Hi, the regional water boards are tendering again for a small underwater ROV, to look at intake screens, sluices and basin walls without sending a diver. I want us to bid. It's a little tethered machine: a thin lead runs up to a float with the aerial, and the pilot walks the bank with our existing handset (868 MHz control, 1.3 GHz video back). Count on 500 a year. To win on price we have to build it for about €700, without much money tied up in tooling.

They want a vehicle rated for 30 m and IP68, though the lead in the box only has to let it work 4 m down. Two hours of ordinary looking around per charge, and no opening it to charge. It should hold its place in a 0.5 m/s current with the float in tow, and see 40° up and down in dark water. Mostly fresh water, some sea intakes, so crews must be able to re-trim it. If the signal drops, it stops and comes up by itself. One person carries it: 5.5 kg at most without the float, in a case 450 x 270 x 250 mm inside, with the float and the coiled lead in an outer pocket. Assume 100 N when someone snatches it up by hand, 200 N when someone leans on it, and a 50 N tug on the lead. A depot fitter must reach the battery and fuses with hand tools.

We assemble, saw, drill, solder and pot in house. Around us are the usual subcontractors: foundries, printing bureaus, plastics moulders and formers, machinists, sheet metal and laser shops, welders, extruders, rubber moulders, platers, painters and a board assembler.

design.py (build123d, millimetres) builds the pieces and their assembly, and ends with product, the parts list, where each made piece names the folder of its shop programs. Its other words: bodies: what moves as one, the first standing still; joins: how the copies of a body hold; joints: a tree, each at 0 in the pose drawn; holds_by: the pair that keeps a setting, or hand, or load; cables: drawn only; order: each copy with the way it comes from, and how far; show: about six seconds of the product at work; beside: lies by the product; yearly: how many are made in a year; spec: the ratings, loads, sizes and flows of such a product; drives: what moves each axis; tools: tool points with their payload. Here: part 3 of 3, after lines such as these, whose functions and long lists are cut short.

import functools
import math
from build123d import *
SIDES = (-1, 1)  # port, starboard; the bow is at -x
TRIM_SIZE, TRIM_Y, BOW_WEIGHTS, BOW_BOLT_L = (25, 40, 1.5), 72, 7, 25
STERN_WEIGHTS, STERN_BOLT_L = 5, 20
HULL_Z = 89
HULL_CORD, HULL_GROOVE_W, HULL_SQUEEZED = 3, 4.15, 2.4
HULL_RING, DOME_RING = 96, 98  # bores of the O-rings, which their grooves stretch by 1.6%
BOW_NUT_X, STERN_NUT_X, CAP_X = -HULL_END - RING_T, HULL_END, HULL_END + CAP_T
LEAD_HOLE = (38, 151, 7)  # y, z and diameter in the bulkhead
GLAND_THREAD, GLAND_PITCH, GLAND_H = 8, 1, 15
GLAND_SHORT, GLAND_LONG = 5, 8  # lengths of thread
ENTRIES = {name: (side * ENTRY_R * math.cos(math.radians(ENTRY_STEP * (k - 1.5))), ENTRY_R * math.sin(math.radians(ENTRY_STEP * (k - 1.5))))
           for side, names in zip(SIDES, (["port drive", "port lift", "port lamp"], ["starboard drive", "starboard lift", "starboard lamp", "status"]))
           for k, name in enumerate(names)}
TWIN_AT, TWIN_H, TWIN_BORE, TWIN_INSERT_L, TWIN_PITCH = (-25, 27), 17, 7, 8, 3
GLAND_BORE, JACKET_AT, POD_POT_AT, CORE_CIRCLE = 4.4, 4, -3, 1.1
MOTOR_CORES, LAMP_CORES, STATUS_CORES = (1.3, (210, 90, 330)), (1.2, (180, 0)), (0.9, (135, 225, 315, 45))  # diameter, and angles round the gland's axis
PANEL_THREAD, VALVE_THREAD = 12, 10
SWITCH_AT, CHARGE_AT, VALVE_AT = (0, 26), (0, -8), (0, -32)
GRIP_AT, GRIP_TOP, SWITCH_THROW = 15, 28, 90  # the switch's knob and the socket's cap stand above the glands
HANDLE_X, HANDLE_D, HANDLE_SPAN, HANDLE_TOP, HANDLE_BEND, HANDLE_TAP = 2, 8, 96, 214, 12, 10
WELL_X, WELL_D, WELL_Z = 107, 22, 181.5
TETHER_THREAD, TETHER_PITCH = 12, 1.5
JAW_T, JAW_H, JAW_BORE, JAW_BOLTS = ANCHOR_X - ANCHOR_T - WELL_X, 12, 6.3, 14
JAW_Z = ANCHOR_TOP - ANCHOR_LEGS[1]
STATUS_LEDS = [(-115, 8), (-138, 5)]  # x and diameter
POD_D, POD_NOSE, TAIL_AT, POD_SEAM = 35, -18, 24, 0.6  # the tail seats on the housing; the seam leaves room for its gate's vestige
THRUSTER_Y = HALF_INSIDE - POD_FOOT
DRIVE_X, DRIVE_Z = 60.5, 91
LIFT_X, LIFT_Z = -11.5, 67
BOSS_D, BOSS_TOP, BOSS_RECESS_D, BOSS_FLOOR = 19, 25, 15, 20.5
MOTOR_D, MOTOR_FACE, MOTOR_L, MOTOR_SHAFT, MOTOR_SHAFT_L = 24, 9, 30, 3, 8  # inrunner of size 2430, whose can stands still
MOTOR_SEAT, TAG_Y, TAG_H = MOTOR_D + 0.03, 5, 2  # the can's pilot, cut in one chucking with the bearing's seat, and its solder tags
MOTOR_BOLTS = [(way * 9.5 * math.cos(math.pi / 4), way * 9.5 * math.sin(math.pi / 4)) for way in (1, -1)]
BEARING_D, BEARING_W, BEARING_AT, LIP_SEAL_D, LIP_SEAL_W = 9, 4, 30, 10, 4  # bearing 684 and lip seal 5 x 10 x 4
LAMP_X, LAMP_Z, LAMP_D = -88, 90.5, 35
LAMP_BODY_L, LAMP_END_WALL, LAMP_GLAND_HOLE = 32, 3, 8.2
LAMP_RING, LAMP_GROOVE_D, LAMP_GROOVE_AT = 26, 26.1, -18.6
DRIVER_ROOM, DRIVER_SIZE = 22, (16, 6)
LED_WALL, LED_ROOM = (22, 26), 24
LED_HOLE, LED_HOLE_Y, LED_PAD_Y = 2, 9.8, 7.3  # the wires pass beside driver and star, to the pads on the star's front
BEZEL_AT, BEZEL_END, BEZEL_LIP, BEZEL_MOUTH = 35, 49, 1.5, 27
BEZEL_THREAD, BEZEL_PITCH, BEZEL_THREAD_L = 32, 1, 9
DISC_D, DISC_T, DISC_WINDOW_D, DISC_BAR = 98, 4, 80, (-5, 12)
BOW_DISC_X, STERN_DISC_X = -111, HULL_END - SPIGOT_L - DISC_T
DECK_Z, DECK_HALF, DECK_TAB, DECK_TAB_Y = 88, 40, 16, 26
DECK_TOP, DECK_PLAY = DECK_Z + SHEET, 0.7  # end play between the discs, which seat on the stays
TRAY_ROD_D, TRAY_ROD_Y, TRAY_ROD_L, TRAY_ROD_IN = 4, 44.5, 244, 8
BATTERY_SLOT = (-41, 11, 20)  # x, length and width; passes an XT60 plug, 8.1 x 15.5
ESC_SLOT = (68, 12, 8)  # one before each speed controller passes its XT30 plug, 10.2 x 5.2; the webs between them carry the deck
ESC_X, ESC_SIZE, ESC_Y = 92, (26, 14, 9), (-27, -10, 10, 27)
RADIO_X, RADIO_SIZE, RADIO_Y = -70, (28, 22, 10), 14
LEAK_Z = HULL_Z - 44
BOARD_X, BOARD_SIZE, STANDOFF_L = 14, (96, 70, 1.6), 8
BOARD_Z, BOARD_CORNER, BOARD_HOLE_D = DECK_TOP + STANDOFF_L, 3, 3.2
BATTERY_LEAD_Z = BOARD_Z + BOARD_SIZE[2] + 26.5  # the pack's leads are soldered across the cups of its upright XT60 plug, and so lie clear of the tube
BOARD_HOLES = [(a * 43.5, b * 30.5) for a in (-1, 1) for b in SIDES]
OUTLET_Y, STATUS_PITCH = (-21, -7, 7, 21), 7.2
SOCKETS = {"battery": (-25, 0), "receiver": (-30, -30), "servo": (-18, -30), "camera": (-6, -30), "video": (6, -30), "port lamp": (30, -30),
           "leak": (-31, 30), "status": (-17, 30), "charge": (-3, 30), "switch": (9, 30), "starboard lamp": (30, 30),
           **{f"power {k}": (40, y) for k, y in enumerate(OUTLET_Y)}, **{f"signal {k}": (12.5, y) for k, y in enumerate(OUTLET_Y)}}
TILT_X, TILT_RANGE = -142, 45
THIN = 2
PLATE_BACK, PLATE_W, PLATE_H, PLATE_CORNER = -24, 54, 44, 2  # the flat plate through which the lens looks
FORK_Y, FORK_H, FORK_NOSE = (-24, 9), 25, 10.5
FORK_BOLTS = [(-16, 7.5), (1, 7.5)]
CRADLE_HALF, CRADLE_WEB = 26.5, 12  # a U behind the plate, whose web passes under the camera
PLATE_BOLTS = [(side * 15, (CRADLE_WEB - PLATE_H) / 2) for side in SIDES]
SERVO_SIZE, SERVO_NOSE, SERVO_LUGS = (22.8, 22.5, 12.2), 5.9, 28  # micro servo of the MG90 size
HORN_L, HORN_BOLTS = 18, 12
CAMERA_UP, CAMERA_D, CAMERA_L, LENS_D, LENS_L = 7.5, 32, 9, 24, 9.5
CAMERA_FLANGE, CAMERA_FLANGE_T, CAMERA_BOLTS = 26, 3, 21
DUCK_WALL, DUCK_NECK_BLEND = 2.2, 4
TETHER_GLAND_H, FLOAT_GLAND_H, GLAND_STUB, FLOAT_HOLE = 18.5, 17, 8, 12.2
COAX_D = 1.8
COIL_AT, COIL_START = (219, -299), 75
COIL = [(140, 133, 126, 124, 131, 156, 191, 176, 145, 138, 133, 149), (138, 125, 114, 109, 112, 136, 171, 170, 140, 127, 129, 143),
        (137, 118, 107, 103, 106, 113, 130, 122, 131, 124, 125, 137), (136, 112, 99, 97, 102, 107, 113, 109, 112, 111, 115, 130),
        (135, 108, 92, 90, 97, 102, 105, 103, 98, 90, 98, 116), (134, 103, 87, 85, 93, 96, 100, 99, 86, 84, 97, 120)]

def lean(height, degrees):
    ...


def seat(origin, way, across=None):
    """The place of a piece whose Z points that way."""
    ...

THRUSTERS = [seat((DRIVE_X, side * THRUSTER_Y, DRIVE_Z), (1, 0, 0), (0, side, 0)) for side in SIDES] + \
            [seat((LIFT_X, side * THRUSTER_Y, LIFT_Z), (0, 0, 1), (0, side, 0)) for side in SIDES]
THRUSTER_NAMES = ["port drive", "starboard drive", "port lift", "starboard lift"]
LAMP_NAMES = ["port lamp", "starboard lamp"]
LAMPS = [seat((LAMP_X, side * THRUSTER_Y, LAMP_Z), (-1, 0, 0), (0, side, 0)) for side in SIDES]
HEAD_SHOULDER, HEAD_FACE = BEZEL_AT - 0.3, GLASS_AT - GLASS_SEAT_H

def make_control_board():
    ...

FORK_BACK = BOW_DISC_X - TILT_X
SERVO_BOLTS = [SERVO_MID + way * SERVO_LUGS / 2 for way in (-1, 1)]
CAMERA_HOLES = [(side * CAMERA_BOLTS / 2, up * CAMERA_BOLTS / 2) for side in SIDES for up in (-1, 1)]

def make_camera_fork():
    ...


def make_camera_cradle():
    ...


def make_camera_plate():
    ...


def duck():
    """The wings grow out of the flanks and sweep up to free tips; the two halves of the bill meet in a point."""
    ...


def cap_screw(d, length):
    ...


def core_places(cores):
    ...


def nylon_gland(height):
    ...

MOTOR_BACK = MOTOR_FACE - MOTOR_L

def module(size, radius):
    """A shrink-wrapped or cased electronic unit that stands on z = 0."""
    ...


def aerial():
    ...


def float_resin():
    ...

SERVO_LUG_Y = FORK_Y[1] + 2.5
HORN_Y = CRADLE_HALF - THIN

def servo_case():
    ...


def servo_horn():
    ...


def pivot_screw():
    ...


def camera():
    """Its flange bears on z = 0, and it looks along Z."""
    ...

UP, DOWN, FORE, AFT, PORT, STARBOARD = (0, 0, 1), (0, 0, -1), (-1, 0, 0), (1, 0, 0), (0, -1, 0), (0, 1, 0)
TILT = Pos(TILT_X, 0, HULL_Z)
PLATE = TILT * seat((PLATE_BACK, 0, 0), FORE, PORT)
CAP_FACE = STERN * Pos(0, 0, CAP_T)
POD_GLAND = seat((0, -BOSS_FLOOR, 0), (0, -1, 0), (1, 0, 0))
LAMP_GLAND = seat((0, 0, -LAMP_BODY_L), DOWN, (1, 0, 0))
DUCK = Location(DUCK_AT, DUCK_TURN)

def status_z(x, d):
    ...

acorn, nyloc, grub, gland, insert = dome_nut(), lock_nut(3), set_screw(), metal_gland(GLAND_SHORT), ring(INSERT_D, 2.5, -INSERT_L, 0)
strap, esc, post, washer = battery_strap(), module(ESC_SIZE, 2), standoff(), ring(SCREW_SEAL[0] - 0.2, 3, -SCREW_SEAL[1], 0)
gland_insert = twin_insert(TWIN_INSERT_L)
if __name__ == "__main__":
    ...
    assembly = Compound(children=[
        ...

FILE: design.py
        seat((STERN_DISC_X, 0, LEAK_Z), FORE, STARBOARD) * module((16, 7, 3), 0.5),  # Leak probe-1
        Pos(BOARD_X, 0, BOARD_Z) * make_control_board(),  # Control board-1
        *[Pos(BOARD_X + x, y, DECK_TOP) * post for x, y in BOARD_HOLES],  # Standoff
        *[seat((BOARD_X + x, y, DECK_Z), DOWN) * cap_screw(3, 6) for x, y in BOARD_HOLES],  # Standoff screw
        *[Pos(BOARD_X + x, y, BOARD_Z + BOARD_SIZE[2]) * cap_screw(3, 5) for x, y in BOARD_HOLES],  # Board screw
        TILT * make_camera_fork(),  # Camera fork-1
        *[TILT * seat((FORK_BACK - THIN, y, z), FORE) * cap_screw(3, 12) for y, z in FORK_BOLTS],  # Fork screw
        *[TILT * seat((FORK_BACK + DISC_T, y, z), AFT) * nyloc for y, z in FORK_BOLTS],  # Fork nut
        TILT * servo_case(),  # Servo case-1
        TILT * servo_horn(),  # Servo horn-1
        *[TILT * seat((x, SERVO_LUG_Y, 0), STARBOARD) * cap_screw(2, 5) for x in SERVO_BOLTS],  # Servo screw
        TILT * make_camera_cradle(),  # Camera cradle-1
        *[TILT * seat((0, CRADLE_HALF, way * HORN_BOLTS / 2), STARBOARD) * cap_screw(2, 4) for way in (-1, 1)],  # Horn screw
        TILT * seat((0, FORK_Y[0], 0), PORT) * pivot_screw(),  # Pivot screw-1
        TILT * seat((0, FORK_Y[0] + THIN, 0), STARBOARD) * nyloc,  # Pivot nut-1
        PLATE * make_camera_plate(),  # Camera plate-1
        *[PLATE * seat((*at, -THIN), DOWN) * cap_screw(2, 4) for at in PLATE_BOLTS],  # Plate screw
        PLATE * Pos(0, CAMERA_UP) * camera(),  # Camera-1
        *[PLATE * Pos(0, CAMERA_UP) * seat((*at, -CAMERA_FLANGE_T), DOWN) * cap_screw(2, 5) for at in CAMERA_HOLES],  # Camera screw
        DUCK * duck(),  # Duck-1

        DUCK * seat((0, 0, 0), DOWN) * nylon_gland(FLOAT_GLAND_H),  # Float gland-1
        DUCK * Pos(0, 0, GLAND_STUB) * aerial(),  # Aerial-1
        DUCK * float_resin(),  # Float resin-1
        DUCK * Location((0, 0, -FLOAT_GLAND_H), (0, 0, 90)) * gland_insert,  # Gland insert-3
    ])


# ---------------------------------------------------------------- product

def made(name, material, finish, **more):
    return {name: {"folder": name.lower().replace(" ", "_"), "material": material, "finish": finish, **more}}


def bought(names, what, finish="stainless steel", **more):
    return {name: {"bought": what, "finish": finish, **more} for name in names.split(", ")}


def thread(male, d, pitch, start, end):
    return {"male": male, "d": d, "pitch": pitch, "from": list(start), "to": list(end)}


def glands(names, stub, cables, metal):
    name, finish, material, grams = metal
    return bought(names, f"{name} cable gland M8 x 1, thread {stub} long, IP68 to 5 bar, with face seal, {cables}", finish, material=material, grams=grams,
                  threads=[thread(True, GLAND_THREAD, GLAND_PITCH, (0, 0, 0), (0, 0, -stub))])


# What screws into the aluminium cap is anodised aluminium or plastic, so that no galvanic couple lies on its seals
BRASS, ALLOY = ("nickel-plated brass", "nickel", "brass C360", 7), ("anodised aluminium", "anodised aluminium", "aluminium 6061-T6", 2.5)
BLACK, ORANGE, WHITE, DARK = "#101114 plastic", "#ff7a0d plastic", "white plastic", "blackened stainless steel"
MOTOR = "brushless inrunner motor 2430 1000 kV 12 V 60 W"
SWITCH = "rotary bulkhead switch M12 x 1, off and on with a detent, sealed spindle for 10 bar, 24 V 2 A, anodised aluminium, with face seal"
SERVO = "micro servo MG90S 5 V with two-armed aluminium horn"
# Screws and dome nuts that have no locking nut are bought with a nylon locking patch, which their standard names leave out
PIECES = {
    **made("Side plate", "acetal (POM)", BLACK), **made("Bulkhead", "acetal (POM)", BLACK), **made("Bottom plate", "acetal (POM)", BLACK),
    **made("Corner bracket", "stainless steel 304", "black paint"), **made("Ballast", "stainless steel 304", "black paint"),
    **made("Trim weight", "stainless steel 304", "stainless steel"),
    **made("Cross rod", "aluminium 6061-T6", "anodised aluminium"), **made("Cross spacer", "aluminium 6061-T6", "black anodised aluminium"),
    **made("Hull tube", "acrylic", "clear"), **made("Front flange", "acetal (POM)", BLACK), **made("Dome", "acrylic", "clear"),
    **made("Rear cap", "aluminium 6061-T6", "black anodised aluminium"), **made("Clamp ring", "acetal (POM)", "#24262b plastic"),
    **made("Tie rod", "aluminium 6061-T6", "anodised aluminium"), **made("Rod sleeve", "ABS", BLACK),
    **made("Shell", "ABS", ORANGE), **made("Handle", "stainless steel 304", "polished stainless steel"), **made("Handle bar", "aluminium 6061-T6", "black anodised aluminium"),
    **made("Handle tube", "aluminium 6061-T6", "black anodised aluminium"), **made("Tether anchor", "aluminium 6061-T6", "black anodised aluminium"),
    **made("Fixed jaw", "acetal (POM)", BLACK), **made("Tapped jaw", "acetal (POM)", BLACK), **made("Tray stay", "aluminium 6061-T6", "aluminium"),
    **made("Buoyancy block", "foam", "light grey foam"),  # rigid closed-cell PMI foam of 100 kg/m3, which doesn't give at 30 m
    **made("Pod", "ABS", ORANGE), **made("Tail", "ABS", ORANGE), **made("Duct", "ABS", ORANGE),
    **made("Bearing housing", "aluminium 6061-T6", "anodised aluminium"), **made("Coupling", "brass C360", "brass"), **made("Propeller shaft", "stainless steel 316", "stainless steel"),
    **made("Left propeller", "PA6-GF30", BLACK), **made("Right propeller", "PA6-GF30", BLACK),
    **made("Lamp body", "ABS", ORANGE),
    **made("Lamp head", "aluminium 6061-T6", "anodised aluminium", threads=[thread(True, BEZEL_THREAD, BEZEL_PITCH, (0, 0, HEAD_FACE), (0, 0, HEAD_SHOULDER + 2))]),
    **made("Lamp bezel", "aluminium 6061-T6", "anodised aluminium", threads=[thread(False, BEZEL_THREAD, BEZEL_PITCH, (0, 0, BEZEL_AT), (0, 0, BEZEL_AT + BEZEL_THREAD_L))]),
    **made("Tray disc", "ABS", WHITE), **made("Tray deck", "ABS", WHITE), **made("Control board", "FR4", "green"),
    **made("Camera fork", "aluminium 5052-H32", "black anodised aluminium"), **made("Camera cradle", "aluminium 5052-H32", "black anodised aluminium"),
    **made("Camera plate", "aluminium 5052-H32", "aluminium"),
    **bought("Duck", "vinyl bath duck 127 long, with a 12 mm hole for a squeaker in its belly", "#ffe500 plastic", material="PVC", grams=100),
    **bought("Standoff screw", "ISO4762 M3x6"), **bought("Board screw", "ISO4762 M3x5"), **bought("Spacer screw", "ISO4762 M3x10"), **bought("Fork screw", "ISO4762 M3x12"),
    **bought("Motor screw", "ISO4762 M3x20"), **bought("Handle screw", "ISO4762 M4x20"),
    **bought("Jaw screw", "ISO4762 M3x18"), **bought("Tail screw", "ISO4762 M2.5x8"), **bought("Rod nut, Trim nut", "ISO7040 M5"), **bought("Tray nut", "ISO10511 M4"),
    **bought("Mounting screw", "ISO4762 M2.5x6"), **bought("Locking screw", "ISO4762 M2.5x14"), **bought("Servo screw, Camera screw", "ISO4762 M2x5"),
    **bought("Anchor screw", "ISO4762 M4x16"), **bought("Horn screw, Plate screw, Ring screw", "ISO4762 M2x4"), **bought("Set screw", "ISO4026 M3x4"), **bought("Tray rod", f"ROD M{TRAY_ROD_D}x{TRAY_ROD_L}"),
    **bought("Frame nut, Tie nut", "DIN1587 M5", "polished stainless steel"), **bought("Propeller nut, Fork nut, Pivot nut", "ISO10511 M3"),
    **bought("Lamp nut", "ISO4035 M8x1"), **bought("Propeller washer", "ISO7089 M3"), **bought("Lamp screw", "ISO4762 M2.5x12"), **bought("Cap screw", "ISO4762 M3x8"),
    **bought("Bracket screw", "ISO4762 M3x10", DARK), **bought("Bracket nut", "ISO10511 M3", DARK), **bought("Ballast bolt", "ISO4017 M5x12", DARK),
    **bought("Trim bolt", f"ISO4017 M5x{BOW_BOLT_L}", DARK), **bought("Stern trim bolt", f"ISO4017 M5x{STERN_BOLT_L}", DARK),
    **bought("Pod insert, Lamp insert", "INSERT M2.5x4", "brass"),
    **bought("Pivot screw", "shoulder screw 4 x 3, M3 x 7", material="stainless steel 304", grams=1, threads=[thread(True, 3, 0.5, (0, 0, 0), (0, 0, -7))]),
    **bought("Standoff", "hexagon standoff M3 x 8, female at both ends", "brass", material="brass C360", grams=1.2, threads=[thread(False, 3, 0.5, (0, 0, 0), (0, 0, STANDOFF_L))]),
    **bought("Hull O-ring", f"ORING {HULL_RING}x{HULL_CORD}", "red rubber", material="rubber NBR"),
    **bought("Dome O-ring", f"ORING {DOME_RING}x{HULL_CORD}", "black rubber", material="rubber NBR"), **bought("Lamp O-ring", f"ORING {LAMP_RING}x2", "black rubber", material="rubber NBR"),
    **bought("Pod O-ring", "ORING 27x2", "black rubber", material="rubber NBR"), **bought("Glass O-ring", "ORING 26x1.5", "black rubber", material="rubber NBR"),
    **bought("Sealing washer", "captive nylon sealing washer 3 x 5.6 x 0.8", WHITE, material="PA6", grams=0.02),
    **glands("Pod gland", GLAND_SHORT, "for 3 to 4 mm cable", BRASS), **glands("Lamp gland", GLAND_LONG, "for 3 to 4 mm cable", BRASS),
    **glands("Hull gland", GLAND_LONG, "for 3 to 4 mm cable", ALLOY),
    **bought("Twin gland", f"anodised aluminium cable gland M12 x 1, bore {TWIN_BORE}, thread {GLAND_LONG} long, IP68 to 5 bar, with face seal", "anodised aluminium",
             material="aluminium 6061-T6", grams=6, threads=[thread(True, PANEL_THREAD, 1, (0, 0, 0), (0, 0, -GLAND_LONG))]),
    **bought("Gland insert", f"slit rubber gland insert {TWIN_BORE} x {TWIN_INSERT_L} for two 1.8 mm cables", "black rubber", material="rubber NBR", grams=0.3),
    **bought("Pod potting, Hull potting, Lamp potting, Status potting", "marine epoxy potting resin", BLACK, material="epoxy", grams=0.15),
    **bought("Twin potting", "marine epoxy potting resin", BLACK, material="epoxy", grams=0.65),
    **bought("Float resin", "polyurethane casting resin", BLACK, material="polyurethane", grams=50,
             threads=[thread(False, TETHER_THREAD, TETHER_PITCH, (0, 0, DUCK_WALL), (0, 0, GLAND_STUB))]),
    **bought("Tether gland, Float gland", f"nylon cable gland M12 x 1.5, bore {TWIN_BORE}, thread {GLAND_STUB} long, IP68", BLACK, material="PA6", grams=4,
             threads=[thread(True, TETHER_THREAD, TETHER_PITCH, (0, 0, 0), (0, 0, -GLAND_STUB))]),
    **bought("Tether bush", f"slit rubber gland insert {TWIN_BORE} x {JAW_H} for two 1.8 mm cables", "black rubber", material="rubber NBR", grams=0.5),
    **bought("Main switch", SWITCH, "anodised aluminium", material="aluminium 6061-T6", grams=7, threads=[thread(True, PANEL_THREAD, 1, (0, 0, 0), (0, 0, -9))]),
    **bought("Switch knob", SWITCH, "red plastic", material="PA6", grams=3),
    **bought("Relief valve", "pressure relief valve M10 x 1, opens outward at 0.35 bar, with a screw plug for venting and vacuum tests, anodised aluminium, with face seal",
             "anodised aluminium", material="aluminium 6061-T6", grams=5, threads=[thread(True, VALVE_THREAD, 1, (0, 0, 0), (0, 0, -GLAND_LONG))]),
    **bought("Charging socket", "panel socket M12 x 1, 2 poles, IP68 to 5 bar, 3 A, with a long fluted screw cap", BLACK, material="PA6", grams=7, threads=[thread(True, PANEL_THREAD, 1, (0, 0, 0), (0, 0, -9))]),
    **bought("Power light", "LED 8 mm, water clear, 20 mA", "clear", material="PC", grams=0.7), **bought("Alarm light", "LED 5 mm, water clear, 20 mA", "clear", material="PC", grams=0.3),
    **bought("Motor stator", MOTOR, "black anodised aluminium", material="aluminium 6061-T6", grams=35,
             threads=[thread(False, 3, 0.5, (x, y, MOTOR_FACE), (x, y, MOTOR_FACE - 5)) for x, y in MOTOR_BOLTS]),
    **bought("Motor rotor", MOTOR, "steel", material="steel C45", grams=11),
    **bought("Bearing inner ring, Bearing outer ring", "BEARING 684"),
    **bought("Lip seal", "rotary shaft lip seal 5 x 10 x 4, NBR, two lips with grease between them, pressure type for 5 bar, stainless spring", "black rubber", material="rubber NBR", grams=0.4),
    **bought("LED driver", "constant-current LED driver 12 V 700 mA, 16 mm round", "green plastic", material="FR4", grams=3),
    **bought("Power LED", "white power LED 3 W on a 20 mm star board", WHITE, material="aluminium 6061-T6", grams=2),
    **bought("Reflector", "LED reflector 24 x 16, 60 degrees, with an adhesive foot", "chrome", material="PC", grams=2),
    **bought("Lamp glass", "toughened glass disc 30 x 3", "clear", material="glass", grams=5),
    **bought("Battery", "lithium-ion battery pack 3S2P 11.1 V 5.2 Ah of 25 A cells, with 45 A protection, balancing and thermistor, and 12 AWG leads to a right-angle XT60 plug",
             "#1f6fd0 plastic", material="PVC", grams=295),
    **bought("Battery strap", "cable tie 4.6 x 250", BLACK, material="PA6", grams=1.3, flexible=True),
    **bought("Speed controller", "reversible brushless speed controller 12 V 12 A, with a current limit set to 9 A, stall cut-off and three 2 mm bullet sockets", "red plastic", material="FR4", grams=8),
    **bought("Receiver", "radio receiver 868 MHz, 8 channels, PPM, with a telemetry input and an MMCX socket, 5 V 0.3 W", BLACK, material="ABS", grams=8),
    **bought("Video sender", "video transmitter 1.3 GHz 200 mW, with an MMCX socket, 12 V 1.5 W", "#3a3c40 plastic", material="FR4", grams=9),
    **bought("Aerial", "twin printed aerial 868 MHz and 1.3 GHz, two coaxial feeds in a potted foot", "green plastic", material="FR4", grams=3),
    **bought("Leak probe", "sponge leak sensor, 2 wires", "yellow plastic", material="FR4", grams=0.5),
    **bought("Servo case", SERVO, "#2b2540 plastic", material="ABS", grams=12),
    **bought("Servo horn", SERVO, "anodised aluminium", material="aluminium 6061-T6", grams=1.5,
             threads=[thread(False, 2, 0.4, (0, HORN_Y, way * HORN_BOLTS / 2), (0, HORN_Y - 2.5, way * HORN_BOLTS / 2)) for way in (-1, 1)]),
    **bought("Camera", "cased miniature camera 32 round, 700 lines, wide-angle lens 24, 12 V 1 W", BLACK, material="ABS", grams=14),
}


def copies(name, first, last=None):
    return [f"{name}-{k}" for k in range(first, (last or first) + 1)]


def pair(name, k):
    return copies(name, 2 * k - 1, 2 * k)


def put(names, way=None, travel=30):
    names = [names] if isinstance(names, str) else names
    return {"put": names, "from": list(way), "travel": travel} if way else {"put": names}


def stretched(name):
    """An O-ring is stretched over its land into its groove."""
    return {"put": [name], "in_place": "opened"}


def poured(names):
    return {"put": names, "in_place": "poured"}


def group(name, *steps):
    return {"group": name, "steps": list(steps)}


def spot(place, x=0, y=0, z=0):
    return tuple(round(v, 2) for v in (place * Pos(x, y, z)).position)


def heading(place, x=0, y=0, z=0):
    return tuple(round(v, 3) for v in (place * Pos(x, y, z)).position - place.position)


def propeller_of(k):
    return f"{'Left' if k % 2 else 'Right'} propeller-{(k + 1) // 2}"


def thruster_steps(k):
    place = THRUSTERS[k - 1]
    jet, nose, foot = heading(place, z=1), heading(place, z=-1), heading(place, x=1)
    return [group(f"pod {k}", put(f"Pod-{k}"), put(pair("Pod insert", k), foot, 8), put(f"Pod gland-{k}", heading(place, y=-1), 15), poured([f"Pod potting-{k}"])),
            group(f"housing {k}", put(f"Bearing housing-{k}"), put(f"Lip seal-{k}", jet, 10), stretched(f"Pod O-ring-{k}")),
            group(f"shaft {k}", put(f"Propeller shaft-{k}"), put([f"Bearing inner ring-{k}", f"Bearing outer ring-{k}"], nose, 20), put(f"Coupling-{k}", nose, 20)),
            group(f"thruster {k}", put([f"Motor stator-{k}", f"Motor rotor-{k}"]), put(f"@shaft {k}", jet, 15), put(pair("Set screw", k), foot, 15),
                  put(f"@housing {k}", jet, 65), put(pair("Sealing washer", k), jet, 20), put(pair("Motor screw", k), jet, 45), put(f"@pod {k}", nose, 50),
                  put(f"Tail-{k}", jet, 45), put(pair("Tail screw", k), jet, 45), put(f"Propeller washer-{k}", jet, 25), put(propeller_of(k), jet, 25),
                  put(f"Propeller nut-{k}", jet, 10), put(f"Duct-{k}", jet))]


def side_steps(k):
    """A side plate with its lamp and its two thrusters."""
    outward, inward = (PORT, STARBOARD)[k - 1], (STARBOARD, PORT)[k - 1]
    return [*thruster_steps(k), *thruster_steps(k + 2),
            group(f"lamp head {k}", put(f"Lamp head-{k}"), put(f"LED driver-{k}", AFT, 50), put(f"Power LED-{k}", FORE), put(f"Reflector-{k}", FORE),
                  put(f"Glass O-ring-{k}", FORE, 10), put(f"Lamp glass-{k}", FORE, 10), put(f"Lamp bezel-{k}", FORE, 20), stretched(f"Lamp O-ring-{k}")),
            group(f"lamp {k}", put(f"Lamp body-{k}"), put(copies("Lamp insert", 3 * k - 2, 3 * k), outward, 8), put(f"Lamp gland-{k}", AFT, 10),
                  poured([f"Lamp potting-{k + 2}"]), put(f"Lamp nut-{k}", FORE, 35), put(f"@lamp head {k}", FORE, 30)),
            group(f"side {k}", put(f"Side plate-{k}"), *[put(f"@{unit}", inward) for unit in (f"thruster {k}", f"thruster {k + 2}", f"lamp {k}")],
                  put(copies("Mounting screw", 6 * k - 5, 6 * k), outward, 10), put([*pair("Locking screw", k), f"Lamp screw-{k}"], outward, 20))]


# Wiring is no step of the order; simplified. A pod's or lamp's cable is potted in its gland on the bench, and its cores are soldered to the motor's tags or the driver
# before it is closed; they are long enough to draw motor or lamp head again. The hull is closed last: sides, top and float are wired to the open tray. Their bullet,
# crimp and MMCX contacts pass the glands one by one, and the crimp contacts click into their keyed housings inside. The cap's glands are then potted by syringe,
# through the stern disc's window.
ORDER = [
    *side_steps(1), *side_steps(2),
    group("cradle", put("Camera plate-1"), put("Camera-1", AFT), put(copies("Camera screw", 1, 4), AFT, 15), put("Camera cradle-1", AFT), put(copies("Plate screw", 1, 2), AFT, 15)),
    group("camera head", put("Tray disc-1"), put("Camera fork-1", FORE), put(copies("Fork screw", 1, 2), FORE, 60), put(copies("Fork nut", 1, 2), AFT, 10),
          put(["Servo case-1", "Servo horn-1"], STARBOARD), put(copies("Servo screw", 1, 2), STARBOARD, 20), put("@cradle", FORE),
          put("Pivot screw-1", PORT, 10), put("Pivot nut-1", STARBOARD, 8), put(copies("Horn screw", 1, 2), STARBOARD, 10)),
    group("deck", put("Tray deck-1"), put(copies("Standoff", 1, 4), UP), put(copies("Standoff screw", 1, 4), DOWN, 10), put("Control board-1", UP),
          put(copies("Board screw", 1, 4), UP, 10), put(copies("Speed controller", 1, 4), DOWN), put("Battery-1", DOWN),
          {"put": copies("Battery strap", 1, 2), "in_place": "tied"}, put(["Receiver-1", "Video sender-1"], UP)),
    group("tray", put("Rear cap-1"), put([*copies("Hull gland", 1, 7), "Twin gland-1"], AFT), put("Relief valve-1", AFT), put(["Main switch-1", "Switch knob-1"], AFT, 40),
          put("Charging socket-1", AFT, 45), stretched("Hull O-ring-3"), stretched("Hull O-ring-4"),
          put(copies("Tray rod", 1, 2), FORE, 10), put("Tray disc-2", FORE, 250), put("Leak probe-1", DOWN, 15), put(copies("Tray stay", 1, 2), FORE, 250),
          put("@deck", FORE, 250), put("@camera head", FORE, 15), put(copies("Tray nut", 1, 2), FORE, 70)),
    group("flange", put("Front flange-1"), stretched("Hull O-ring-1"), stretched("Hull O-ring-2"), stretched("Dome O-ring-1")),
    group("tube", put("Hull tube-1"), put("@flange", FORE), put("Dome-1", FORE, 15)),
    group("ring", put("Clamp ring-1"), put(copies("Ring screw", 1, 2), STARBOARD, 15)),
    *[group(f"rod {k}", put(f"Tie rod-{k}"), put(f"Rod nut-{k}", FORE, 35), put(f"Rod sleeve-{k}", AFT, 280), put(f"Rod nut-{k + 4}", AFT, 25)) for k in range(1, 5)],
    group("bottom", put("Bottom plate-1"), put(copies("Corner bracket", 1, 4), UP), put(copies("Bracket screw", 1, 4), DOWN, 15), put(copies("Bracket nut", 1, 4), UP, 20),
          put(copies("Ballast", 1, 3), DOWN), put(copies("Ballast bolt", 1, 6), UP, 15),
          *[put(name, UP) for name in copies("Trim weight", 1, 2 * BOW_WEIGHTS)], put([*copies("Trim bolt", 1, 2), "Stern trim bolt-1"], UP),
          *[put(name, DOWN) for name in copies("Trim weight", 2 * BOW_WEIGHTS + 1, 2 * BOW_WEIGHTS + STERN_WEIGHTS)], put(copies("Trim nut", 1, 3), DOWN)),
    group("bar", put("Handle bar-1"), put("Tether anchor-1", UP, 15), put(copies("Anchor screw", 1, 2), DOWN, 20)),
    group("jaws", put("Fixed jaw-1"), put("Tether bush-1", FORE, 10), put("Tapped jaw-1", FORE, 10)),
    group("top", put("Shell-1"), put("Handle-1", UP), put("@bar", DOWN), put(copies("Handle tube", 1, 2), STARBOARD, 220), put(copies("Handle screw", 1, 2), DOWN),
          put("Tether gland-1", UP), put("@jaws", DOWN), put(copies("Jaw screw", 1, 2), AFT, 20),
          put(["Power light-1", "Alarm light-1"], DOWN, 40), put(copies("Buoyancy block", 1, 4), DOWN, 40)),
    group("float", put("Float gland-1"), put("Aerial-1", heading(DUCK, z=1)), put("Gland insert-3", heading(DUCK, z=-1), 15), put("Duck-1", heading(DUCK, z=1), 90),
          poured(["Float resin-1"])),
    put("Bulkhead-2"), put("@tray", AFT, 350), put(copies("Cap screw", 1, 4), FORE, 15),
    *[put(f"@rod {k}", FORE, 20) for k in range(1, 5)], put(copies("Tie nut", 5, 8), AFT, 15), put("Bulkhead-1", FORE, 50),
    put("@bottom", DOWN, 40), put(copies("Bracket screw", 5, 6), FORE, 25), put(copies("Bracket screw", 7, 8), AFT, 25),
    put(copies("Bracket nut", 5, 6), AFT, 20), put(copies("Bracket nut", 7, 8), FORE, 20),
    put("@side 1", PORT, 60), put(copies("Cross spacer", 1, 3), STARBOARD, 230), put(copies("Spacer screw", 1, 3), PORT, 15),
    put("@side 2", STARBOARD, 60), put(copies("Spacer screw", 4, 6), STARBOARD, 15), put("@top", UP, 40), put(copies("Cross rod", 1, 6), STARBOARD, 240),
    put(copies("Frame nut", 1, 6), PORT, 15), put(copies("Frame nut", 7, 12), STARBOARD, 15), put("@float", UP, 100),
    put("Gland insert-1", AFT, 15), put("Gland insert-2", UP, 15), poured([*copies("Hull potting", 1, 4), *copies("Lamp potting", 1, 2), "Status potting-1", "Twin potting-1"]),
    put("@tube", FORE, 330), put("@ring", FORE, 80), put(copies("Tie nut", 1, 4), FORE, 70),
]

JOINS = [
    *[[insert_name, f"Pod-{k}", "press"] for k in range(1, 5) for insert_name in pair("Pod insert", k)],  # knurled and set hot
    # Epoxy at the gland, solvent cement at the duct. The seal's rubber case is oversize.
    *[[f"{a}-{k}", f"{b}-{k}", how] for k in range(1, 5) for a, b, how in (("Lip seal", "Bearing housing", "press"), ("Pod gland", "Pod", "glue"), ("Duct", "Tail", "glue"))],
    *[[insert_name, f"Lamp body-{k}", "press"] for k in (1, 2) for insert_name in copies("Lamp insert", 3 * k - 2, 3 * k)],  # knurled and set hot
    *[[f"{a}-{k}", f"Lamp head-{k}", "glue"] for k in (1, 2) for a in ("LED driver", "Power LED")], *[[f"Reflector-{k}", f"Power LED-{k}", "glue"] for k in (1, 2)],
    *[[name, "Tray deck-1", "glue"] for name in (*copies("Speed controller", 1, 4), "Receiver-1", "Video sender-1")],  # double-sided tape
    *[[strap_name, name, "tie"] for strap_name in copies("Battery strap", 1, 2) for name in ("Battery-1", "Tray deck-1")],
    *[[name, "Shell-1", "glue"] for name in ("Power light-1", "Alarm light-1", *copies("Buoyancy block", 1, 4))],  # the epoxy also pots the lights' leads
    ["Tether bush-1", "Fixed jaw-1", "clamp"], ["Leak probe-1", "Tray disc-2", "glue"], ["Aerial-1", "Float gland-1", "glue"], ["Float resin-1", "Duck-1", "glue"], ["Twin potting-1", "Twin gland-1", "glue"],
    *[[f"Gland insert-{k}", name, "press"] for k, name in enumerate(("Twin gland-1", "Tether gland-1", "Float gland-1"), 1)],  # the gland's nut squeezes it all round
    *[[f"Pod potting-{k}", f"Pod gland-{k}", "glue"] for k in range(1, 5)], *[[f"Lamp potting-{k + 2}", f"Lamp gland-{k}", "glue"] for k in (1, 2)],
    *[[name, f"Hull gland-{list(ENTRIES).index(entry) + 1}", "glue"]
      for name, entry in zip((*copies("Hull potting", 1, 4), *copies("Lamp potting", 1, 2), "Status potting-1"), (*THRUSTER_NAMES, *LAMP_NAMES, "status"))],
]


def bent(corners, radius):
    """Points and directions along straight runs that are joined by arcs of that radius."""
    corners = [Vector(corner) for corner in corners]
    ways = [(b - a).normalized() for a, b in zip(corners, corners[1:])]
    run = [(corners[0], ways[0])]
    for corner, come, go in zip(corners[1:], ways, ways[1:]):
        reach = lean(radius, come.get_angle(go) / 2)
        run += [(corner - come * reach, come), (corner + go * reach, go)]
    run.append((corners[-1], ways[-1]))
    return [step for step, after in zip(run, run[1:]) if (after[0] - step[0]).length > 1] + run[-1:]


def cable(d, finish, run, bodies=()):
    bodies = [*bodies, *["hull"] * len(run)]
    return {"d": d, "finish": finish, "through": [[body, [round(v, 2) for v in at], [round(v, 3) for v in way]] for body, (at, way) in zip(bodies, run)]}


def lead(d, finish, *corners):
    return cable(d, finish, bent(corners, 3.4 * d))


def cores(d, colours, *corners, pins=(0, 0), bodies=(), starts=None):
    """A lead of single wires that lie side by side athwartships; pins is the step from one pin to the next of the socket that it drops into; starts: each wire's own first corners."""
    wires, colours = [], colours.split()
    for k, colour in enumerate(colours):
        place = k - (len(colours) - 1) / 2
        run = [Vector(corner) + (0, place * d, 0) for corner in corners]
        if any(pins):
            run[-2:] = run[-2] + (place * pins[0], 0, 0), Vector(corners[-1]) + Vector(pins) * place
        wires.append(cable(d, f"{colour} plastic", bent([*(starts[k] if starts else ()), *run], 4 * d), bodies))
    return wires


def to_socket(name, height, dx=0, dy=0):
    """The last two corners of a lead that drops into a socket of the control board."""
    x, y = BOARD_X + SOCKETS[name][0] + dx, SOCKETS[name][1] + dy
    return (x, y, height), (x, y, BOARD_Z + BOARD_SIZE[2])


def to_cap(name, y, z, loop):
    """The corners of a cable that leaves the frame at y and z, loops out to x = loop and ends in its gland."""
    return (loop, y, z), (loop, ENTRIES[name][0], HULL_Z + ENTRIES[name][1]), spot(CAP_FACE, *ENTRIES[name], JACKET_AT)


def from_cap(name, wires, inside):
    """For each core of that cable, its way from the jacket's end through the potting to x = inside."""
    return [[spot(CAP_FACE * Pos(ENTRIES[name]), *at, z) for z in (JACKET_AT, inside - CAP_X)] for at in core_places(wires)]


CORE_D, CORE_R, MOTOR_COLOURS = MOTOR_CORES[0], 13.1, ("red", "yellow", "blue")  # a motor's cores in its pod
BULLET_PITCH = 3.5
PH, XH, KK = (2, 0), (2.5, 0), (2.54, 0)  # JST and Molex sockets


def thruster_cable(k, *corners):
    """The jacket from pod to cap, and its cores on to the controller."""
    name, side = THRUSTER_NAMES[k], SIDES[k % 2]
    y, z, loop = (side * 77, 128.5, 180) if k < 2 else (side * 77, 122.5, 174)
    esc_y, esc_z = ESC_Y[(1, 2, 0, 3)[k]], DECK_Z - 6.5
    return [lead(4, "black rubber", spot(THRUSTERS[k] * POD_GLAND, z=JACKET_AT), *corners, (122, y, z), *to_cap(name, y, z, loop)),
            *[lead(CORE_D, f"{colour} plastic", *start, *[(x, esc_y + (n - 1) * BULLET_PITCH, esc_z) for x in (113, ESC_X + ESC_SIZE[0] / 2)])
              for n, (colour, start) in enumerate(zip(MOTOR_COLOURS, from_cap(name, MOTOR_CORES, 126)))]]


def motor_cores(place):
    """From the jacket's end through the potting, along the motor's can and round the pod's nose to the tags."""
    run = [((-CORE_R, -8), (0, -1)), ((-CORE_R, POD_NOSE), (0, -1)), ((0, POD_NOSE - CORE_R), (1, 0)),
           ((TAG_Y, POD_NOSE - CORE_R + TAG_Y), (0, 1)), ((TAG_Y, MOTOR_BACK - TAG_H), (0, 1))]
    wires, turn = [], BOSS_FLOOR + POD_POT_AT - CORE_R
    for k, (colour, (x, z)) in enumerate(zip(MOTOR_COLOURS, core_places(MOTOR_CORES)), -1):
        potted = [(spot(place * POD_GLAND, x, z, along), heading(place, y=1)) for along in (JACKET_AT, POD_POT_AT)]
        loose = [(spot(place, k * CORE_D, *at), heading(place, 0, *way)) for at, way in (((-CORE_R, z - turn), (0, -1)), *run)]
        wires.append(cable(CORE_D, f"{colour} plastic", potted + loose))
    return wires


def lamp_cores(place):
    """From the jacket's end through the potting, and in three slack turns to the driver."""
    first, last, steps = GLAND_LONG - LAMP_BODY_L, LED_WALL[0] - DRIVER_SIZE[1] - 4, 24
    wires = []
    for angle, colour in zip(LAMP_CORES[1], ("red", "black")):
        coil = [spot(place * Rot(0, 0, angle + 3 * 360 * k / steps), CORE_CIRCLE + 7 * math.sin(math.pi * k / steps), 0, first + (last - first) * k / steps) for k in range(steps + 1)]
        ends = [(spot(place * Rot(0, 0, angle), CORE_CIRCLE, 0, z), heading(place, z=1)) for z in (-LAMP_BODY_L - JACKET_AT, first, last + 4)]
        wires.append(cable(LAMP_CORES[0], f"{colour} plastic", [*ends[:2], *smooth(coil)[1:-1], ends[2]]))
    return wires


def led_wires(place):
    """From the driver's back through the head's wall to the star's pads."""
    back, high = LED_WALL[0] - DRIVER_SIZE[1], LED_WALL[1] + 2.4
    corners = [(LED_HOLE_Y - 5, back), (LED_HOLE_Y - 5, back - 2.5), (LED_HOLE_Y, back - 2.5), (LED_HOLE_Y, high), (LED_PAD_Y, high)]
    return [cable(0.8, f"{colour} plastic", bent([spot(place, 0, side * y, z) for y, z in corners], 2.4)) for side, colour in zip(SIDES, ("red", "black"))]


def bundle_tie(side):
    """Holds the lamp's and the lift thruster's cable to the upper tie rod."""
    loop = [(64.5, 127), (60, 131.5), (55.5, 128), (52, 118), (56, 114), (63.5, 118)]
    return cable(1.4, "black plastic", smooth([(73, side * y, z) for y, z in loop[-1:] + loop + loop[:2]]))


def lamp_cable(k):
    """The jacket from lamp to cap, and its cores on to the board."""
    name, side = LAMP_NAMES[k], SIDES[k]
    return [lead(3, "black rubber", spot(LAMPS[k] * LAMP_GLAND, z=JACKET_AT), (-31, side * THRUSTER_Y, LAMP_Z), (-29, side * 60, 97), (-14, side * 54.5, 117), (100, side * 54.5, 117),
                 (122, side * 75, 117.5), *to_cap(name, side * 75, 117.5, 168)),
            *cores(LAMP_CORES[0], "red black", (85, side * 31, 117), *to_socket(name, 117), pins=KK, starts=from_cap(name, LAMP_CORES, 105))]


def battery_lead(colour, y):
    """From the pack through the deck to its plug's cup, and from there down to the board's pin."""
    cup, pin = to_socket("battery", BATTERY_LEAD_Z, dy=y)
    return [lead(4.4, colour, *corners) for corners in (((BATTERY_SLOT[0], y, DECK_Z), (BATTERY_SLOT[0], y, BATTERY_LEAD_Z), cup), (cup, pin))]


def through_deck(dx, y, z):
    """The corners of a lead that comes along under the deck at z, and rises through a speed controller's slot."""
    return (ESC_SLOT[0] + dx, y, z), (ESC_SLOT[0] + dx, y, DECK_TOP + 4)


def smooth(points):
    points = [Vector(point) for point in points]
    return [(b, ((b - a).normalized() + (c - b).normalized()).normalized()) for a, b, c in zip(points, points[1:], points[2:])]


TETHER_FALL = [(WELL_X, 0, WELL_Z + TETHER_GLAND_H + 5), (115, -4, 210.5), (129, -10, 211), (152, -22, 203), (172, -38, 183), (191, -58, 145), (210, -90, 97), (229, -122, 45), (243, -144, 14)]
TETHER_TAIL = [(266, -180, 7), (285, -238, 8), (302, -301, 10), (326, -338, 14), (333, -360, 15), (323, -384, 15), (290, -402, 12), (251, -393, 9), (241, -358, 1.5), (238, -330, 1)]
COIL_POINTS = [(COIL_AT[0] + r * math.cos(math.radians(COIL_START - 30 * step)), COIL_AT[1] + r * math.sin(math.radians(COIL_START - 30 * step)), 2.2 + 0.7 * turn)
               for turn, radii in enumerate(COIL) for step, r in enumerate(radii)]
TETHER = smooth(TETHER_FALL + COIL_POINTS + TETHER_TAIL)
TETHER_SLEEVES = (4, 13, 16, 18, 25, 30, 37, 43, 48, 55, 59, 65, 70, 77, 82, 88)  # the points of the lead that carry a sleeve


def coil_tie(radius=6):
    """The tie round the coil's turns, where they begin."""
    place = Pos(*COIL_AT, radius + 1) * Rot(0, 0, COIL_START) * Pos(COIL[2][0], 0, 0)
    return cable(2, "black plastic", [(spot(place * Rot(0, turn, 0), x=radius), heading(place * Rot(0, turn, 0), z=-1)) for turn in range(0, 361, 90)])


def coax(side):
    """From the receiver (port) or the video sender to the aerial in the duck."""
    apart, entry = side * TWIN_PITCH / 2, (TWIN_AT[0], HULL_Z + TWIN_AT[1])
    start = (RADIO_X + RADIO_SIZE[0] / 2, side * 8, DECK_TOP + 6)
    abreast = [(-47, -12, 130), (90, -12, 130), (108, *entry), (172, *entry), (172, -LEAD_HOLE[0], LEAD_HOLE[1])]
    aslant = [(116, -LEAD_HOLE[0], LEAD_HOLE[1]), (WELL_X, 0, JAW_Z - 7), (WELL_X, 0, WELL_Z + TETHER_GLAND_H)]
    inboard = bent([start, (-47, *start[1:]), *[Vector(at) + (0, apart, 0) for at in abreast], *[Vector(at) + Vector(1, 1).normalized() * apart for at in aslant]], 4 * COAX_D)
    outboard = [(at + Vector(UP).cross(way).normalized() * side * COAX_D / 2, way) for at, way in TETHER]
    feed = [(Vector(spot(DUCK, 0, -apart, z)), Vector(heading(DUCK, z=1))) for z in (-FLOAT_GLAND_H, GLAND_STUB)]
    return cable(COAX_D, "#d9a584 plastic", [*inboard, *outboard, *feed])


POWER_X, ALARM_X = [x for x, d in STATUS_LEDS]
ESC_NOSE = ESC_X - ESC_SIZE[0] / 2
RADIO_TAIL = RADIO_X + RADIO_SIZE[0] / 2
SERVO_TAIL = TILT_X + SERVO_SIZE[0] - SERVO_NOSE
CAMERA_LEAD = (TILT_X + PLATE_BACK + CAMERA_L, 0, HULL_Z + CAMERA_UP + 12)

# Rails
#   11.1 V pack, 45 A -> 12 AWG leads -> XT60 -> 40 A blade fuse -> four main MOSFETs -> 11.1 V bus: 19 A at full thrust (23 A on a full pack), and 37.5 A with all four
#   controllers at their limit. The rotary switch in the rear cap holds the MOSFETs on; off, it cuts every drive.
#   5 V, 1 A from the board's step-down converter: mixer, receiver, tilt servo, status lights and leak probe.
#   Charging socket, from a 12.6 V 2 A CC/CV lithium charger -> 3 A resettable fuse -> charge MOSFET -> the pack's side of the main MOSFETs. It is on while the main switch
#   is off, so the charger sees the pack and fills it to 4.2 V a cell; in a dive the socket is dead. Gas from a failing cell leaves by the relief valve.
#   11.1 V behind a 2 A resettable fuse: the converter, lamps, camera and video sender.
# Loads
#   Each thruster motor, 4.4 A at full thrust and 8.4 A at its peak: a three-core 4 mm cable from its own 12 A controller, which has a red and a black lead to an XT30 outlet
#   behind a 15 A plug-in blade fuse, and a signal lead to the mixer. The controller holds a fouled motor to 9 A, stops it after 2 s there or at a stall, and starts again
#   from neutral; the fuse clears only a short.
#   Each lamp, 0.3 A: a two-core 3 mm cable from the board's lamp switch to the driver in its head.
#   Tilt servo, camera (11.1 V and video), video sender, receiver, leak probe, status lights, switch and charging socket: one lead each to a keyed socket.
#   Plugs that fit each other's sockets carry the same rails on the same pins: the servo, the lamps and the charger each have a kind of their own.
#   Alarm for a leak or a low pack: from the mixer to the receiver's telemetry input, which sounds it on the pilot's transmitter, and to the alarm light.
#   Receiver and video sender: one coaxial cable each to the twin aerial in the duck; it loses 9 dB at 868 MHz and 11 dB at 1.3 GHz. There are no brakes, encoders or fans.
CABLES = [
    *thruster_cable(0, (DRIVE_X, -THRUSTER_Y, 146)),
    *thruster_cable(1, (DRIVE_X, THRUSTER_Y, 40), (85, 69, 40), (82, 63, 92), (84, 67, 128.5)),
    *thruster_cable(2, (-62, -THRUSTER_Y, LIFT_Z), (-59, -60, 74), (-40, -60.5, 119.5), (100, -60.5, 119.5)),
    *thruster_cable(3, (38, THRUSTER_Y, LIFT_Z), (39, 60, 74), (52, 60.5, 119.5), (100, 60.5, 119.5)),
    *lamp_cable(0), *lamp_cable(1),
    *[wire for place in THRUSTERS for wire in motor_cores(place)], *[wire for place in LAMPS for wire in (*lamp_cores(place), *led_wires(place))], *[bundle_tie(side) for side in SIDES],
    *[coax(side) for side in SIDES], coil_tie(),
    *[cable(2.4 * COAX_D, "black rubber", [(TETHER[k][0] + TETHER[k][1] * along, TETHER[k][1]) for along in (-9, 9)]) for k in TETHER_SLEEVES],
    lead(3, "black rubber", (POWER_X, 0, status_z(*STATUS_LEDS[0])), (POWER_X, 0, LEAD_HOLE[1]), (-60, *LEAD_HOLE[:2]), *to_cap("status", *LEAD_HOLE[:2], 172)),
    *[wire for k, colours in enumerate(("black white", "brown red")) for wire in cores(
        STATUS_CORES[0], colours, (90, 11 + 2 * k, 131), (24, 11 + 2 * k, 131), *to_socket("status", 124, dx=STATUS_PITCH * (k - 0.5)), pins=PH,
        starts=from_cap("status", STATUS_CORES, 108)[2 * k:])],
    *cores(1.1, "red black", (POWER_X - 3, 0, status_z(*STATUS_LEDS[0])), (POWER_X - 3, 0, 177), (ALARM_X, 0, 177), (ALARM_X, 0, status_z(*STATUS_LEDS[1]))),
    *battery_lead("red plastic", 3.6), *battery_lead("black plastic", -3.6),
    *[lead(1.8, colour, (ESC_NOSE, y + dy, DECK_Z - 6), (ESC_SLOT[0], y + dy, DECK_Z - 6), (ESC_SLOT[0], OUTLET_Y[k] + dy, 126), *to_socket(f"power {k}", 126, dx=dx))
      for k, y in enumerate(ESC_Y) for colour, dx, dy in (("red plastic", -2.5, -1.2), ("black plastic", 2.5, 1.2))],
    *[wire for k, y in enumerate(ESC_Y) for wire in cores(
        1, "white black", (ESC_NOSE, y + 4, DECK_Z - 5), *through_deck(3, y + 2, DECK_Z - 5), (ESC_SLOT[0] + 3, OUTLET_Y[k] + 5.5, 114),
        (30.5, OUTLET_Y[k] + 5.5, 114), *to_socket(f"signal {k}", 114), pins=(0, 2))],

    *cores(1, "white red black green", (RADIO_TAIL, -20, 96), (-47, -20, 96), (-40, -30, 113), *to_socket("receiver", 113), pins=PH),
    *cores(1, "yellow red black", (RADIO_TAIL, 20, 96), (-47, 20, 96), (-36, 12, 118), (-24, -14, 118), *to_socket("video", 122), pins=PH),
    *cores(1, "orange red brown", (SERVO_TAIL, -3, HULL_Z), (-119, -3, HULL_Z), (-119, -8, 108), (-90, -12, 108), (-40, -27, 117), *to_socket("servo", 117), pins=XH),
    *cores(1, "yellow red black", CAMERA_LEAD, (-151, 0, CAMERA_LEAD[2]), (-142, 18, 119), (-126, -12, 120), (-100, -16, 116), (-40, -24, 121), *to_socket("camera", 120),
           pins=PH, bodies=["camera"] * 3),
    *cores(1.2, "red black", spot(CAP_FACE, *SWITCH_AT, -16), (100, SWITCH_AT[0], HULL_Z + SWITCH_AT[1]), (80, 0, 124), (34, 0, 124), *to_socket("switch", 122), pins=PH),
    *cores(1.5, "red black", spot(CAP_FACE, *CHARGE_AT, -12), (ESC_NOSE - 3, CHARGE_AT[0], HULL_Z + CHARGE_AT[1]), *through_deck(-3, ESC_Y[1], HULL_Z + CHARGE_AT[1]),
           (ESC_SLOT[0] - 3, -3, 120), (22, 0, 120), *to_socket("charge", 118), pins=XH),
    *cores(1, "green black", (STERN_DISC_X - 3, 0, LEAK_Z), (95, 0, LEAK_Z), (ESC_SLOT[0] - 3, ESC_Y[2], 70), (ESC_SLOT[0] - 3, ESC_Y[2], 123), (-6, 20, 126), *to_socket("leak", 124), pins=PH),
]

PROPELLERS = [f"{name} propeller" for name in THRUSTER_NAMES]
TURN = 360

product = {
    "name": "TrenchRover 110 tethered observation ROV",
    "yearly": 500,
    "pieces": PIECES,
    "bodies": {"hull": ["Hull tube-1"],
               **{name: [f"Motor rotor-{k}", f"Coupling-{k}", *pair("Set screw", k), f"Propeller shaft-{k}", f"Bearing inner ring-{k}",
                         f"Propeller washer-{k}", propeller_of(k), f"Propeller nut-{k}"]
                  for k, name in enumerate(PROPELLERS, 1)},
               "camera": ["Servo horn-1", "Camera cradle-1", "Camera plate-1", "Camera-1", *copies("Horn screw", 1, 2), *copies("Plate screw", 1, 2), *copies("Camera screw", 1, 4)],
               "knob": ["Switch knob-1"]},
    "joins": JOINS,
    "joints": [*[{"name": name, "type": "hinge", "on": "hull", "moves": body, "at": spot(place, z=BEARING_AT), "axis": heading(place, z=1)}
                 for name, body, place in zip(THRUSTER_NAMES, PROPELLERS, THRUSTERS)],
               {"name": "camera tilt", "type": "hinge", "on": "hull", "moves": "camera", "at": [TILT_X, 0, HULL_Z], "axis": STARBOARD, "range": [-TILT_RANGE, TILT_RANGE]},
               {"name": "main switch", "type": "hinge", "on": "hull", "moves": "knob", "at": spot(CAP_FACE, *SWITCH_AT, GRIP_AT), "axis": FORE, "range": [0, SWITCH_THROW],
                "holds_by": ["Main switch-1", "Switch knob-1"]}],
    "drives": [*[{"joint": name, "by": [f"Motor stator-{k}", f"Motor rotor-{k}"], "rated": 0.05, "peak": 0.08, "speed": 8000 * TURN / 60} for k, name in enumerate(THRUSTER_NAMES, 1)],
               {"joint": "camera tilt", "by": ["Servo case-1", "Servo horn-1"], "rated": 0.08, "peak": 0.18, "speed": 400}],
    "tools": [{"on": "Camera-1", "at": [TILT_X + PLATE_BACK - LENS_L, 0, HULL_Z + CAMERA_UP], "payload_kg": 0}],
    "beside": ["Duck-1", "Float gland-1", "Aerial-1", "Float resin-1", "Gland insert-3"],
    "cables": CABLES,
    "order": ORDER,
    "show": [{"move": {"main switch": SWITCH_THROW}, "seconds": 0.5},
             {"light": True, "move": {"port lift": 4 * TURN, "starboard lift": -4 * TURN, "camera tilt": -TILT_RANGE}, "seconds": 2, "steady": True},
             {"move": {"port drive": 4 * TURN, "starboard drive": -4 * TURN, "camera tilt": 0}, "seconds": 1.5, "steady": True},
             {"move": {"port drive": 7 * TURN, "starboard drive": -TURN, "camera tilt": TILT_RANGE}, "seconds": 1.5, "steady": True},
             {"move": {"port lift": 0, "starboard lift": 0, "port drive": 9 * TURN, "starboard drive": -3 * TURN, "camera tilt": 0}, "seconds": 1.5, "steady": True}],
    "spec": {"grams": 4700,
             "volts": 11.1, "watts": 220, "ip": 68, "depth_m": 30, "run_hours": 2,
             "loads": [*[{"on": "Handle-1", "newtons": newtons, "way": way, "at": [HANDLE_X, 0, HANDLE_TOP]} for newtons, way in ((100, UP), (200, DOWN))],
                       {"on": "Tether gland-1", "newtons": 50, "way": UP, "at": [WELL_X, 0, WELL_Z + TETHER_GLAND_H]},
                       {"on": "Fixed jaw-1", "newtons": 50, "way": UP, "at": [WELL_X + JAW_BORE / 2, 0, JAW_Z + JAW_H / 2]}]},
}
